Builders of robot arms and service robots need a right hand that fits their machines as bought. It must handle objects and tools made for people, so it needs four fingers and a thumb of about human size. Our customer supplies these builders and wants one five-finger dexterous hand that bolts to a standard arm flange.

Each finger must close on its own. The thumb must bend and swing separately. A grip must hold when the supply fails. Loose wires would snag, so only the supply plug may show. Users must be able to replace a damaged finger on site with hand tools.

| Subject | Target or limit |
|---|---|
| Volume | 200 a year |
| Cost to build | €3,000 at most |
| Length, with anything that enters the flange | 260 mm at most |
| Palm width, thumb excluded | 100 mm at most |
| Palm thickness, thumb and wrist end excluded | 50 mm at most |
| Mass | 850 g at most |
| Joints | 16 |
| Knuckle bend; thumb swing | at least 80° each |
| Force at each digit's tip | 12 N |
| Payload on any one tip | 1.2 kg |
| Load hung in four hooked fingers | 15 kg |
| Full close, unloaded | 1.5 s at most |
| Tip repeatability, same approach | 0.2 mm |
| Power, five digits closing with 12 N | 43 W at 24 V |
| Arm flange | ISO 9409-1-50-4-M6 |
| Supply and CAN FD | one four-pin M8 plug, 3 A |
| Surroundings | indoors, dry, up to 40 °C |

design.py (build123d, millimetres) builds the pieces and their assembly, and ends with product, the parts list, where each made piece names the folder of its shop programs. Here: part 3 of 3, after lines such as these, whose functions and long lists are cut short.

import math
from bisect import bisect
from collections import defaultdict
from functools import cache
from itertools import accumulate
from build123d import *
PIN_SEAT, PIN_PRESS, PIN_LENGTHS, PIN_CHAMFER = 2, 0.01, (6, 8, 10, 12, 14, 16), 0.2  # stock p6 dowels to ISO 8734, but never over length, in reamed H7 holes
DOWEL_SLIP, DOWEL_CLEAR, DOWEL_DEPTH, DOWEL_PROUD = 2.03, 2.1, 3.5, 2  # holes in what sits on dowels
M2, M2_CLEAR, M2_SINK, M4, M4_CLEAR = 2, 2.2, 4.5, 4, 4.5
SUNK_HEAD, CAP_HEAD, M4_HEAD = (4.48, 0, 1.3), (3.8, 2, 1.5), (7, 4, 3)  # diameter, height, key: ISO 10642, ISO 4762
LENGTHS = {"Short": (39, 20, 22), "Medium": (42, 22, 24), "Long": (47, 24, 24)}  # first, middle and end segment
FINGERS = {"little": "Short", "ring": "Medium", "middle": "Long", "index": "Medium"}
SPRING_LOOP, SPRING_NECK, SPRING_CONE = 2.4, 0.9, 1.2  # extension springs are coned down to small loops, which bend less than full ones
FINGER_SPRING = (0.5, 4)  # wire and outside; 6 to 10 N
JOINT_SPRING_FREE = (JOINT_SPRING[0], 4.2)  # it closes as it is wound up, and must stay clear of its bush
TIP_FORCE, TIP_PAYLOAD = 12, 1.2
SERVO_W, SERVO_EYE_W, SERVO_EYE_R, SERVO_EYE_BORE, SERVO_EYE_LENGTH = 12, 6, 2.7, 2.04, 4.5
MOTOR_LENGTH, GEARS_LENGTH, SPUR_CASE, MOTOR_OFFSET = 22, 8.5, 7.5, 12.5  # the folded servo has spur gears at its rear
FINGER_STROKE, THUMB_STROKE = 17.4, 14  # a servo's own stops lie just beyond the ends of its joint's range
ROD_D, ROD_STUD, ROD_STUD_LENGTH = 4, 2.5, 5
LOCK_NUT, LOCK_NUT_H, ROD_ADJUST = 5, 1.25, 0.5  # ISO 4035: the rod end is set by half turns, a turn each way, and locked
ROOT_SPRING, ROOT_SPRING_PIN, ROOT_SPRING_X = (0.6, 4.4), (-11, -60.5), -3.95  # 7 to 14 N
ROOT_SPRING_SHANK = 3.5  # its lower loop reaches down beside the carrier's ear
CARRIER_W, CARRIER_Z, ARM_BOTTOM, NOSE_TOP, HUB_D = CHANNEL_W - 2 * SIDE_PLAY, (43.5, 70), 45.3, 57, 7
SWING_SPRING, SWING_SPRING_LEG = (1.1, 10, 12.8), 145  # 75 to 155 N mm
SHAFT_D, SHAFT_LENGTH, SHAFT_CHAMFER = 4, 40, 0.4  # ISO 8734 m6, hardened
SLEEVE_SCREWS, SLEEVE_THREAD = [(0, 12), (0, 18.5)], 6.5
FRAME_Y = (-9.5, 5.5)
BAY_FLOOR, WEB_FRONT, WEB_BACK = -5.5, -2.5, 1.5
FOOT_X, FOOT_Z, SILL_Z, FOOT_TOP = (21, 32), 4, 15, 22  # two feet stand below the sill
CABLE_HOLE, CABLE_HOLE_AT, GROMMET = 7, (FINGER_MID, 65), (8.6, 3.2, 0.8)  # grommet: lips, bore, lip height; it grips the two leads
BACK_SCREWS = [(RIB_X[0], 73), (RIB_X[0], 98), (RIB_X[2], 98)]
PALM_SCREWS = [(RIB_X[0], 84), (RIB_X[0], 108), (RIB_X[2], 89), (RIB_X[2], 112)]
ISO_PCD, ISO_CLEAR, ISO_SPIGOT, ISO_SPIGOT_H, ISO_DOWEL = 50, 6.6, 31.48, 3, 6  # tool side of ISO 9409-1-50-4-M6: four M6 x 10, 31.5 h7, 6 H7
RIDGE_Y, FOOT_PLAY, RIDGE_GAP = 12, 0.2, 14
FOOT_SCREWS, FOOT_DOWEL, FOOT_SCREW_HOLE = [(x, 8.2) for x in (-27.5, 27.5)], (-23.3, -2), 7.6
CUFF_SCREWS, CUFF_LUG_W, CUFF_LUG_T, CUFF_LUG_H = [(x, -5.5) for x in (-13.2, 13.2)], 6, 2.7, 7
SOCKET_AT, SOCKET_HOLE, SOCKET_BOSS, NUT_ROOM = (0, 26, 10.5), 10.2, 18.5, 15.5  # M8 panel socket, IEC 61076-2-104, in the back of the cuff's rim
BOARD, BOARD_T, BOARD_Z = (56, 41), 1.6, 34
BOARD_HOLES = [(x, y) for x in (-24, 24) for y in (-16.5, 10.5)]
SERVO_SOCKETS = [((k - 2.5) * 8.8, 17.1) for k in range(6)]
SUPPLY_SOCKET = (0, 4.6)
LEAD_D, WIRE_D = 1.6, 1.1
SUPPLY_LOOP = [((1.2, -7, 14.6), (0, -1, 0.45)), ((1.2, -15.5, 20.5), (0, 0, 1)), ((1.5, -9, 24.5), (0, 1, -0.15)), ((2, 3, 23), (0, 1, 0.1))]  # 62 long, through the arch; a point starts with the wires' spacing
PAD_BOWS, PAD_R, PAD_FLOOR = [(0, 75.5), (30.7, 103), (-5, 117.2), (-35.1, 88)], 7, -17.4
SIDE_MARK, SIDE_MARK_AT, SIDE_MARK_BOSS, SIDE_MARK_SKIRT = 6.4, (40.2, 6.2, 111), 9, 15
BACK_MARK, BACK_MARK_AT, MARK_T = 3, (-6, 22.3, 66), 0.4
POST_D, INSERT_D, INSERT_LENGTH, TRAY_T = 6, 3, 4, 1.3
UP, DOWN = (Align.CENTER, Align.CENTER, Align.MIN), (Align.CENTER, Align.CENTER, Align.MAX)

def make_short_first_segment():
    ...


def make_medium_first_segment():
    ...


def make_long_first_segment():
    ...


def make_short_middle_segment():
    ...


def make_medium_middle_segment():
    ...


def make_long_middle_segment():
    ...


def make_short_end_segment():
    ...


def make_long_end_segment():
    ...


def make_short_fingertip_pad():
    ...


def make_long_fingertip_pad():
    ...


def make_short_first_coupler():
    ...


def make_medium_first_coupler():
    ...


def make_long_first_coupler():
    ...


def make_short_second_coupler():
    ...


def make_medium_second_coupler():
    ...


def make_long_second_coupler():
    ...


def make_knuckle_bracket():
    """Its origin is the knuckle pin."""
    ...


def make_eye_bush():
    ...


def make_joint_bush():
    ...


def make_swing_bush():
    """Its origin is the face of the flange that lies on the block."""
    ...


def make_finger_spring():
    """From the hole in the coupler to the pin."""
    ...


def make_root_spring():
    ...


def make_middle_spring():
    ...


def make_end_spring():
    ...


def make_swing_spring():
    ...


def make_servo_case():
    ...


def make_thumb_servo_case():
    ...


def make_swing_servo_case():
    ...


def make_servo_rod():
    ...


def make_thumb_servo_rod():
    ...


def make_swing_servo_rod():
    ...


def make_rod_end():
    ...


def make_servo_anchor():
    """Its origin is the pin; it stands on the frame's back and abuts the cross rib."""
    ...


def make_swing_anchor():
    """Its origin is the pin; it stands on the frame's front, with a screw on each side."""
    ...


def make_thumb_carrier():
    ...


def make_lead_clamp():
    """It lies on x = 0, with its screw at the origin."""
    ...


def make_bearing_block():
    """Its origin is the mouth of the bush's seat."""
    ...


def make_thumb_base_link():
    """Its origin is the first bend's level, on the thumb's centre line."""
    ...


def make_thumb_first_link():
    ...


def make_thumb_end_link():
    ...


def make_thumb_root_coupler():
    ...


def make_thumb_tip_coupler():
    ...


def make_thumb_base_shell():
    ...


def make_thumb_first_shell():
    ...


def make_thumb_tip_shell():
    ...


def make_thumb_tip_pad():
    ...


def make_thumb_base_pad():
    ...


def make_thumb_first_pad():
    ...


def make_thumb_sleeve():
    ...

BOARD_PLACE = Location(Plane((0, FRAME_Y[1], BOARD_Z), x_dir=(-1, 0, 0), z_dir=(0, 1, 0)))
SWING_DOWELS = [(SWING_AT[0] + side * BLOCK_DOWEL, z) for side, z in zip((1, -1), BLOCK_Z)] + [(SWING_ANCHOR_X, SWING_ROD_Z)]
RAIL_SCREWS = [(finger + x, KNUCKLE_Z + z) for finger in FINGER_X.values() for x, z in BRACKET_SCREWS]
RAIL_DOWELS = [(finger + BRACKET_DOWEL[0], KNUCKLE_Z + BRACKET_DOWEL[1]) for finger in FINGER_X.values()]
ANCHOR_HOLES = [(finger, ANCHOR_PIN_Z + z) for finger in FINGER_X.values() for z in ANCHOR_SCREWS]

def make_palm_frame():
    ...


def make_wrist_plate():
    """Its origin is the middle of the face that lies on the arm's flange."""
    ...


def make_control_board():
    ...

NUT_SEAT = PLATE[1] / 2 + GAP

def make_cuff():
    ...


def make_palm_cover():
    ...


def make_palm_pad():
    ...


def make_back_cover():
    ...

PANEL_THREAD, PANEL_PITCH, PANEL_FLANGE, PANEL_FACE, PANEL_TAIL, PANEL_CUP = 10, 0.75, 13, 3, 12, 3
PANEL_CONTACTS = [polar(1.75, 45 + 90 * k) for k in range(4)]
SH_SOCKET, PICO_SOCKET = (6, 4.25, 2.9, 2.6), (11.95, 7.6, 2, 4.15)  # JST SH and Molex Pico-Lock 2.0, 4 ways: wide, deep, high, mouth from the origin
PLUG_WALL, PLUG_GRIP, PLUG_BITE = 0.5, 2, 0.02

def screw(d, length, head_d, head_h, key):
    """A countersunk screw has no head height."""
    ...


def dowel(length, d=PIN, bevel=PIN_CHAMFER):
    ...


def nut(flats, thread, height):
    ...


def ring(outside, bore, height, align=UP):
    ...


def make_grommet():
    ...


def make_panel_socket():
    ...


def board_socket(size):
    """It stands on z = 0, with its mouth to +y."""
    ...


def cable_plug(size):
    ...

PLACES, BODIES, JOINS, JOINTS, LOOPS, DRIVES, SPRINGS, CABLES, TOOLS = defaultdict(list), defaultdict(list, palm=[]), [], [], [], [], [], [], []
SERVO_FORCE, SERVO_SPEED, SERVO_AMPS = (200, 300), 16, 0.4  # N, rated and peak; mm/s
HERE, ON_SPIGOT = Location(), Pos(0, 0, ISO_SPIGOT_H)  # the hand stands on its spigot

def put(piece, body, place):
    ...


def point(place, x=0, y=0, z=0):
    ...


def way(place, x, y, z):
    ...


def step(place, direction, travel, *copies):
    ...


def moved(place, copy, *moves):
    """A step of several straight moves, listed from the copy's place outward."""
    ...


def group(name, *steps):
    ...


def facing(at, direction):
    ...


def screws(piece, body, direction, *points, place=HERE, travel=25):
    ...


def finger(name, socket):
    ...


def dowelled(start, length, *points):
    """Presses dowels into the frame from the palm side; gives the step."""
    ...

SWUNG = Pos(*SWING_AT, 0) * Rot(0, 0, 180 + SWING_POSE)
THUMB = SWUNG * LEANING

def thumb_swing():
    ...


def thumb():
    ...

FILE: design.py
def electrics():
    board, sockets, plugs = put("Control board", "palm", BOARD_PLACE), [], []
    for kind, at, turn in [("Servo", at, 0) for at in SERVO_SOCKETS] + [("Supply", SUPPLY_SOCKET, 180)]:
        place = BOARD_PLACE * Pos(*at, BOARD_T) * Rot(0, 0, turn)
        sockets.append(put(f"{kind} socket", "palm", place))
        plugs.append(moved(place, plug := put(f"{kind} plug", "palm", place), (0, 3.2, 0), (0, 0, 20)))
        JOINS.extend([[sockets[-1], board, "solder"], [plug, sockets[-1], "press"]])  # the plug's friction lock
    plugs[-1] = moved(place, plug, (0, 7, 0), (0, 0, 3), (0, -7, 0), (0, 0, 30))  # it hangs on the panel socket's wires, and goes in through the cuff's open back
    for k, ((x, z), colour) in enumerate(zip(sorted(PANEL_CONTACTS, key=lambda p: p[0] + p[1] / 2), ("white", "black", "blue", "brown"))):
        crimp = point(BOARD_PLACE, 3 - 2 * k, SUPPLY_SOCKET[1] - PICO_SOCKET[3] - PLUG_GRIP, BOARD_T + PICO_SOCKET[2] / 2)
        cup = point(HERE, x, SOCKET_AT[1] - PANEL_TAIL - PANEL_CUP, SOCKET_AT[2] + z)
        loop = [["palm", point(HERE, (k - 1.5) * spacing, *at), list(along)] for (spacing, *at), along in SUPPLY_LOOP]
        CABLES.append({"d": WIRE_D, "finish": f"{colour} plastic", "through": [["palm", cup, [0, -1, 0]], *loop, ["palm", crimp, [0, 0, 1]]]})
    grommet = put("Grommet", "palm", facing((CABLE_HOLE_AT[0], WEB_FRONT, CABLE_HOLE_AT[1]), (0, 1, 0)))  # slit: it goes round the two leads once their plugs are through
    return [step(HERE, (0, 1, 0), 15, grommet), group("board", {"put": [board]}, step(BOARD_PLACE, (0, 0, 1), 10, *sockets)), step(BOARD_PLACE, (0, 0, 1), 20, "@board"),
            screws("Cap screw 6", "palm", (0, 0, 1), *[(*p, BOARD_T) for p in BOARD_HOLES], place=BOARD_PLACE), *plugs]


def housing(supply_plug):
    cuff, plate, back, cover, pad = (put(piece, "palm", HERE) for piece in ("Cuff", "Wrist plate", "Back cover", "Palm cover", "Palm pad"))
    socket, panel_nut = put("Panel socket", "palm", Pos(SOCKET_AT) * Rot(-90, 0, 0)), put("Panel nut", "palm", Pos(0, NUT_SEAT, SOCKET_AT[2]) * Rot(90, 0, 0))
    JOINS.append([plate_dowel := put("Pin 6", "palm", Pos(FOOT_DOWEL)), plate, "press"])
    inserts = [put("Insert", "palm", facing((x, FRAME_Y[1], z), (0, -1, 0))) for x, z in BACK_SCREWS]
    side_mark = put("Side mark", "palm", facing(SIDE_MARK_AT, (1, 0, 0)))
    back_mark = put("Back mark", "palm", facing(BACK_MARK_AT, (0, 1, 0)))
    JOINS.extend([*[[insert, back, "press"] for insert in inserts], [side_mark, back, "glue"], [back_mark, back, "glue"], [pad, cover, "snap"]])  # the knurled inserts are melted in
    return [group("cuff", {"put": [cuff]}, step(HERE, (0, 1, 0), 25, socket), step(HERE, (0, -1, 0), 15, panel_nut)), step(HERE, (0, 0, -1), 100, "@cuff"),
            screws("Cap screw 6", "palm", (0, 0, -1), *[(*p, SILL_Z - CUFF_LUG_T) for p in CUFF_SCREWS]), supply_plug,
            group("back", {"put": [back]}, step(HERE, (0, -1, 0), 15, *inserts), step(HERE, (1, 0, 0), 5, side_mark), step(HERE, (0, 1, 0), 5, back_mark)), step(HERE, (0, 1, 0), 40, "@back"),
            screws("Cap screw 12", "palm", (0, -1, 0), (BACK_SCREWS[0][0], WEB_FRONT, BACK_SCREWS[0][1])),
            screws("Cap screw 20", "palm", (0, -1, 0), *[(x, FRAME_Y[0], z) for x, z in BACK_SCREWS[1:]]),
            moved(HERE, cover, (0, -13.5, 0), (-90, 0, 0)),
            screws("Sunk screw 12", "palm", (0, -1, 0), *[(x, PAD_FLOOR + 0.1, z) for x, z in PALM_SCREWS]),
            moved(HERE, pad, (0, -9, 0), (-80, 0, 0)),
            step(SWUNG, (0, 1, 0), 80, put("Thumb sleeve", "thumb carrier", SWUNG)),
            screws("Sunk screw 6", "thumb carrier", (0, 0, -1), *[(*p, CARRIER_Z[0]) for p in SLEEVE_SCREWS], place=SWUNG, travel=10),
            group("wrist", {"put": [plate]}, step(HERE, (0, 0, -1), 12, plate_dowel)), step(HERE, (0, 0, -1), 30, "@wrist"),
            screws("Foot screw", "palm", (0, 1, 0), *[(x, RIDGE_Y, z) for x, z in FOOT_SCREWS], travel=40)]


if __name__ == "__main__":
    order = [{"put": [put("Palm frame", "palm", HERE)]}]
    order += [dowelled(WEB_FRONT - DOWEL_PROUD, 6, *SWING_DOWELS[:2]), dowelled(WEB_FRONT - DOWEL_PROUD, 10, SWING_DOWELS[2])]  # they stop on the anvil, flush with the back
    for name, socket in zip(FINGERS, (5, 4, 1, 0)):
        order += finger(name, socket)
    order += thumb_swing() + thumb()
    *wiring, supply_plug = electrics()
    order += wiring + housing(supply_plug)

    def copies(name, piece):
        return [place * piece for place in PLACES[name]]

    assembly = Compound(children=[
        *copies("Wrist plate", make_wrist_plate()),  # Wrist plate
        *copies("Palm frame", make_palm_frame()),  # Palm frame
        *copies("Knuckle bracket", make_knuckle_bracket()),  # Knuckle bracket
        *copies("Short first segment", make_short_first_segment()),  # Short first segment
        *copies("Short middle segment", make_short_middle_segment()),  # Short middle segment
        *copies("Short first coupler", make_short_first_coupler()),  # Short first coupler
        *copies("Short second coupler", make_short_second_coupler()),  # Short second coupler
        *copies("Medium first segment", make_medium_first_segment()),  # Medium first segment
        *copies("Medium middle segment", make_medium_middle_segment()),  # Medium middle segment
        *copies("Medium first coupler", make_medium_first_coupler()),  # Medium first coupler
        *copies("Medium second coupler", make_medium_second_coupler()),  # Medium second coupler
        *copies("Long first segment", make_long_first_segment()),  # Long first segment
        *copies("Long middle segment", make_long_middle_segment()),  # Long middle segment
        *copies("Long first coupler", make_long_first_coupler()),  # Long first coupler
        *copies("Long second coupler", make_long_second_coupler()),  # Long second coupler
        *copies("Short end segment", make_short_end_segment()),  # Short end segment
        *copies("Short fingertip pad", make_short_fingertip_pad()),  # Short fingertip pad
        *copies("Long end segment", make_long_end_segment()),  # Long end segment
        *copies("Long fingertip pad", make_long_fingertip_pad()),  # Long fingertip pad
        *copies("Eye bush", make_eye_bush()),  # Eye bush
        *copies("Joint bush", make_joint_bush()),  # Joint bush
        *copies("Swing bush", make_swing_bush()),  # Swing bush
        *copies("Rod end", make_rod_end()),  # Rod end
        *copies("Servo anchor", make_servo_anchor()),  # Servo anchor
        *copies("Swing anchor", make_swing_anchor()),  # Swing anchor
        *copies("Bearing block", make_bearing_block()),  # Bearing block
        *copies("Thumb carrier", make_thumb_carrier()),  # Thumb carrier
        *copies("Thumb base link", make_thumb_base_link()),  # Thumb base link
        *copies("Thumb first link", make_thumb_first_link()),  # Thumb first link
        *copies("Thumb end link", make_thumb_end_link()),  # Thumb end link

        *copies("Thumb root coupler", make_thumb_root_coupler()),  # Thumb root coupler
        *copies("Thumb tip coupler", make_thumb_tip_coupler()),  # Thumb tip coupler
        *copies("Thumb base shell", make_thumb_base_shell()),  # Thumb base shell
        *copies("Thumb first shell", make_thumb_first_shell()),  # Thumb first shell
        *copies("Thumb tip shell", make_thumb_tip_shell()),  # Thumb tip shell
        *copies("Thumb base pad", make_thumb_base_pad()),  # Thumb base pad
        *copies("Thumb first pad", make_thumb_first_pad()),  # Thumb first pad
        *copies("Thumb tip pad", make_thumb_tip_pad()),  # Thumb tip pad
        *copies("Thumb sleeve", make_thumb_sleeve()),  # Thumb sleeve
        *copies("Lead clamp", make_lead_clamp()),  # Lead clamp
        *copies("Cuff", make_cuff()),  # Cuff
        *copies("Palm cover", make_palm_cover()),  # Palm cover
        *copies("Palm pad", make_palm_pad()),  # Palm pad
        *copies("Back cover", make_back_cover()),  # Back cover
        *copies("Control board", make_control_board()),  # Control board
        *copies("Finger spring", make_finger_spring()),  # Finger spring
        *copies("Root spring", make_root_spring()),  # Root spring
        *copies("Middle spring", make_middle_spring()),  # Middle spring
        *copies("End spring", make_end_spring()),  # End spring
        *copies("Swing spring", make_swing_spring()),  # Swing spring
        *copies("Servo case", make_servo_case()),  # Servo case
        *copies("Servo rod", make_servo_rod()),  # Servo rod
        *copies("Thumb servo case", make_thumb_servo_case()),  # Thumb servo case
        *copies("Thumb servo rod", make_thumb_servo_rod()),  # Thumb servo rod
        *copies("Swing servo case", make_swing_servo_case()),  # Swing servo case
        *copies("Swing servo rod", make_swing_servo_rod()),  # Swing servo rod
        *copies("Grommet", make_grommet()),  # Grommet
        *copies("Panel socket", make_panel_socket()),  # Panel socket
        *copies("Panel nut", nut(12, PANEL_THREAD, 2.5)),  # Panel nut
        *copies("Lock nut", nut(LOCK_NUT, ROD_STUD, LOCK_NUT_H)),  # Lock nut
        *copies("Swing shaft", dowel(SHAFT_LENGTH, SHAFT_D, SHAFT_CHAMFER)),  # Swing shaft
        *copies("Pin 6", dowel(6)),  # Pin 6
        *copies("Pin 8", dowel(8)),  # Pin 8
        *copies("Pin 10", dowel(10)),  # Pin 10
        *copies("Pin 12", dowel(12)),  # Pin 12
        *copies("Pin 14", dowel(14)),  # Pin 14
        *copies("Pin 16", dowel(16)),  # Pin 16
        *copies("Sunk screw 5", screw(M2, 5, *SUNK_HEAD)),  # Sunk screw 5
        *copies("Sunk screw 6", screw(M2, 6, *SUNK_HEAD)),  # Sunk screw 6
        *copies("Sunk screw 8", screw(M2, 8, *SUNK_HEAD)),  # Sunk screw 8
        *copies("Sunk screw 10", screw(M2, 10, *SUNK_HEAD)),  # Sunk screw 10
        *copies("Sunk screw 12", screw(M2, 12, *SUNK_HEAD)),  # Sunk screw 12
        *copies("Cap screw 6", screw(M2, 6, *CAP_HEAD)),  # Cap screw 6
        *copies("Cap screw 8", screw(M2, 8, *CAP_HEAD)),  # Cap screw 8
        *copies("Cap screw 12", screw(M2, 12, *CAP_HEAD)),  # Cap screw 12
        *copies("Cap screw 20", screw(M2, 20, *CAP_HEAD)),  # Cap screw 20
        *copies("Foot screw", screw(M4, 20, *M4_HEAD)),  # Foot screw
        *copies("Insert", ring(INSERT_D, M2, INSERT_LENGTH, DOWN)),  # Insert
        *copies("Side mark", ring(SIDE_MARK, 0, MARK_T, DOWN)),  # Side mark
        *copies("Back mark", ring(BACK_MARK, 0, MARK_T, DOWN)),  # Back mark
        *copies("Servo socket", board_socket(SH_SOCKET)),  # Servo socket
        *copies("Servo plug", cable_plug(SH_SOCKET)),  # Servo plug
        *copies("Supply socket", board_socket(PICO_SOCKET)),  # Supply socket
        *copies("Supply plug", cable_plug(PICO_SOCKET)),  # Supply plug
    ])

    def made(material, finish, *names):
        return {name: {"folder": name.lower().replace(" ", "_"), "material": material, "finish": finish} for name in names}

    def sized(*kinds, sizes=LENGTHS):
        return [f"{size} {kind}" for kind in kinds for size in sizes]

    def thread(male, d, pitch, start, end):
        return {"threads": [{"male": male, "d": d, "pitch": pitch, "from": [0, 0, start], "to": [0, 0, end]}]}

    def dowel_pin(d, fit, length, limits=""):
        name = f"hardened dowel pin {d} {fit} x {length}, stainless steel C1, ISO 8734{limits}"
        return {"bought": name, "material": "stainless steel 420", "finish": "stainless steel", "grams": round(7.7e-3 * math.pi * d ** 2 / 4 * length, 2)}

    def spring(name, size, grams, finish="stainless steel", material="stainless spring steel 301"):
        return {"bought": name.format(f"wire {size[0]}, outside {size[1]}"), "material": material, "finish": finish, "grams": grams}

    def coned_spring(name, size, grams):
        return spring(f"{name}, coned ends, loops {SPRING_LOOP} inside, zinc-coated music wire EN 10270-1 DH", size, grams, "zinc steel", "spring steel")

    def linear_servo(name, kind, stroke, gears, grams):
        """A servo is built to order from stock motors and gears, and has their sizes and ratings, not those of one catalogue"""
        unit = (f"{kind} servo actuator 24 V, {SERVO_AMPS} A peak, stroke {stroke}, {SERVO_FORCE[1]} N, {SERVO_SPEED} mm/s unloaded, "
                f"brushless motor {SERVO_W} x {MOTOR_LENGTH}, {gears} gears 36 : 1, self-locking screw, potentiometer, RS-485 driver")
        return {f"{name} case": {"bought": unit, "material": "aluminium", "finish": "blackened steel", "grams": grams[0]},
                f"{name} rod": {"bought": unit, "material": "stainless steel", "finish": "stainless steel", "grams": grams[1], **thread(True, ROD_STUD, 0.45, 0, ROD_STUD_LENGTH)}}

    panel = "circular connector M8 A, 4 pins, panel, front mount, 30 V, 3 A"
    moving = {name: 0 for name in ("thumb swing", "thumb bend", *[f"{name} knuckle" for name in FINGERS])}
    product = {
        "name": "Five-finger dexterous robot hand",
        "yearly": 200,
        "pieces": {
            **made("aluminium 6061-T6", "aluminium", "Wrist plate"),
            **made("aluminium 6061-T6", "#232323 anodised", "Palm frame"),
            **made("aluminium 7075-T6", "aluminium", *sized("first segment", "middle segment"), *sized("end segment", sizes=("Short", "Long")),
                   "Servo anchor", "Swing anchor", "Thumb base link", "Thumb first link", "Thumb end link"),
            **made("aluminium 7075-T6", "#232323 anodised", "Thumb carrier", "Bearing block"),
            **made("stainless steel 420", "stainless steel", "Knuckle bracket"),
            **made("stainless steel 303", "stainless steel", "Rod end"),
            **made("stainless spring steel 301", "stainless steel", *sized("first coupler", "second coupler"), "Thumb root coupler", "Thumb tip coupler"),  # half hard, not full spring temper
            **made("phosphor bronze", "bronze", "Eye bush", "Joint bush", "Swing bush"),
            **made("rubber NBR", "#262626 plastic", *sized("fingertip pad", sizes=("Short", "Long")), "Thumb base pad", "Thumb first pad", "Thumb tip pad"),
            **made("rubber NBR", "#3b3b3b plastic", "Palm pad"),
            **made("PA12", "#d2d3d5 paint", "Thumb base shell", "Thumb first shell", "Thumb tip shell", "Back cover"),
            **made("PA12", "#393939 paint", "Thumb sleeve", "Palm cover"),
            **made("PA12", "#868686 paint", "Cuff"),
            **made("PA12", "black plastic", "Lead clamp"),
            **made("FR4", "green plastic", "Control board"),
            **linear_servo("Servo", "micro linear", FINGER_STROKE, "planetary", (27, 2.4)),
            **linear_servo("Thumb servo", "micro linear", THUMB_STROKE, "planetary", (26, 2)),
            **linear_servo("Swing servo", "folded micro linear", THUMB_STROKE, "spur", (28, 2)),
            "Finger spring": coned_spring("extension spring, {}, 24 coils, free length 17.3, initial tension 1.8 N, two loops", FINGER_SPRING, 0.4),
            "Root spring": coned_spring(f"extension spring, {{}}, 18 coils, free length 19.7, initial tension 2.7 N, two loops, one on a shank of {ROOT_SPRING_SHANK}", ROOT_SPRING, 0.5),
            "Middle spring": spring("torsion spring, {}, 9 coils, legs at 120 deg, wound up 145 deg as fitted", JOINT_SPRING_FREE, 0.09),
            "End spring": spring("torsion spring, {}, 9 coils, legs at 90 deg, wound up 145 deg as fitted", JOINT_SPRING_FREE, 0.09),
            "Swing spring": spring("torsion spring, {}, 10 coils, wound up 140 deg as fitted", SWING_SPRING, 2.2, "blackened steel"),
            **{f"Pin {length}": dowel_pin(PIN_SEAT, "p6", length, ", length +0/-0.2") for length in PIN_LENGTHS},
            "Swing shaft": dowel_pin(SHAFT_D, "m6", SHAFT_LENGTH),
            "Lock nut": {"bought": "ISO4035 M2.5"},
            **{f"Sunk screw {length}": {"bought": f"ISO10642 M2x{length}", "finish": "stainless steel"} for length in (5, 6, 10)},
            **{f"Sunk screw {length}": {"bought": f"ISO10642 M2x{length}"} for length in (8, 12)},
            **{f"Cap screw {length}": {"bought": f"ISO4762 M2x{length}"} for length in (6, 8, 12, 20)},
            "Foot screw": {"bought": "ISO4762 M4x20"},
            "Insert": {"bought": "INSERT M2x4"},
            "Side mark": {"bought": "retroreflective tracking dot 6.4, self-adhesive", "material": "PET", "finish": "white plastic", "grams": 0.02},
            "Back mark": {"bought": "retroreflective tracking dot 3, self-adhesive", "material": "PET", "finish": "white plastic", "grams": 0.01},
            "Grommet": {"bought": "slit strain relief grommet, hole 7, panel 4, bore 3", "material": "rubber EPDM", "finish": "black rubber", "grams": 0.15},
            "Panel socket": {"bought": panel, "material": "brass, nickel plated", "finish": "nickel", "grams": 6.3, **thread(True, PANEL_THREAD, PANEL_PITCH, -PANEL_TAIL, 0)},
            "Panel nut": {"bought": "panel nut M10 x 0.75, 12 across flats", "material": "brass, nickel plated", "finish": "nickel", "grams": 1, **thread(False, PANEL_THREAD, PANEL_PITCH, 0, 2.5)},
            "Servo socket": {"bought": "JST SH board socket SM04B-SRSS-TB, 4 ways, 1 A", "material": "PA66", "finish": "white plastic", "grams": 0.1},
            "Servo plug": {"bought": "JST SH cable plug SHR-04V-S-B, 4 ways, 1 A", "material": "PA66", "finish": "white plastic", "grams": 0.1},
            "Supply socket": {"bought": "Molex Pico-Lock 2.0 board socket 205338-0004, 4 ways, 5 A", "material": "PA66", "finish": "black plastic", "grams": 0.5},
            "Supply plug": {"bought": "Molex Pico-Lock 2.0 cable plug 205341-0204, 4 ways, 5 A", "material": "PA66", "finish": "black plastic", "grams": 0.3},
        },
        "bodies": BODIES,
        "joins": JOINS,  # threads in metal get medium threadlocker, pressed pins and the shaft retaining compound; the bushes run in grease
        "joints": JOINTS,
        "loops": LOOPS,
        "springs": SPRINGS,
        "drives": DRIVES,  # no brakes: the screws lock themselves
        "tools": TOOLS,
        # 24 V from the host through the 3 A panel socket and four wires of 0.25 mm2 to J1; the host's emergency stop cuts it, and the screws then hold.
        # A grip stays shut until the 24 V is back and the hand is told to open.
        # Servo rail, 24 V behind a 3 A fuse, 5 A diode and shunt, with a clamp for what braking motors feed back: J2 index, J3 middle, J4 thumb bend, J5 thumb swing, J6 ring, J7 little.
        # Each driver limits itself to 0.4 A, so all six stalled or starting take 2.5 A with the board; five digits closing with 12 N at each tip take 1.8 A, and none to hold it.
        # The processor lowers a digit's force limit as it curls, so that no pad presses with more than 30 N.
        # Each of the six leads carries that rail, ground and the RS-485 pair to the driver, current sensor and potentiometer in its servo.
        # 5 V, 0.1 A, from the step-down converter; 3.3 V, 0.08 A, from the regulator, for processor and transceivers. CAN FD comes in with the supply.
        "cables": CABLES,
        "order": order,
        "show": [
            {"move": {"thumb swing": -22, "thumb bend": 19, "index knuckle": 32}, "seconds": 0.8},
            {"move": {**moving, "thumb swing": 50}, "seconds": 0.9},
            {"move": {f"{name} knuckle": 88 for name in FINGERS}, "seconds": 1.2},
            {"move": {"index knuckle": 0}, "seconds": 1.1},
            {"move": {"thumb swing": -10, "thumb bend": 42}, "seconds": 0.8},
            {"move": {"thumb swing": 10, "thumb bend": 0}, "seconds": 0.6},
            {"move": moving, "seconds": 1.1},
        ],
        "carries": [{"on": [f"{size} first segment-{k + 1}" for size in LENGTHS for k in range(len(PLACES[f"{size} first segment"]))], "newtons": 147, "way": [0, 0, 1]}],
        "stands": False,
        "mounted": ["Wrist plate-1"],
        "part_of": "robot arm",
        "spec": {"size": [None, None, 233 + ISO_SPIGOT_H], "grams": 760, "volts": 24, "watts": 43, "mates": [["Wrist plate-1", "PCD 50"]],
                 "loads": [{"on": tool["on"], "newtons": TIP_FORCE, "way": [0, 1, 0], "at": tool["at"]} for tool in TOOLS[:4]]
                 + [{"on": TOOLS[4]["on"], "newtons": TIP_FORCE, "way": way(THUMB, 0, 1, 0), "at": TOOLS[4]["at"]}]},
    }
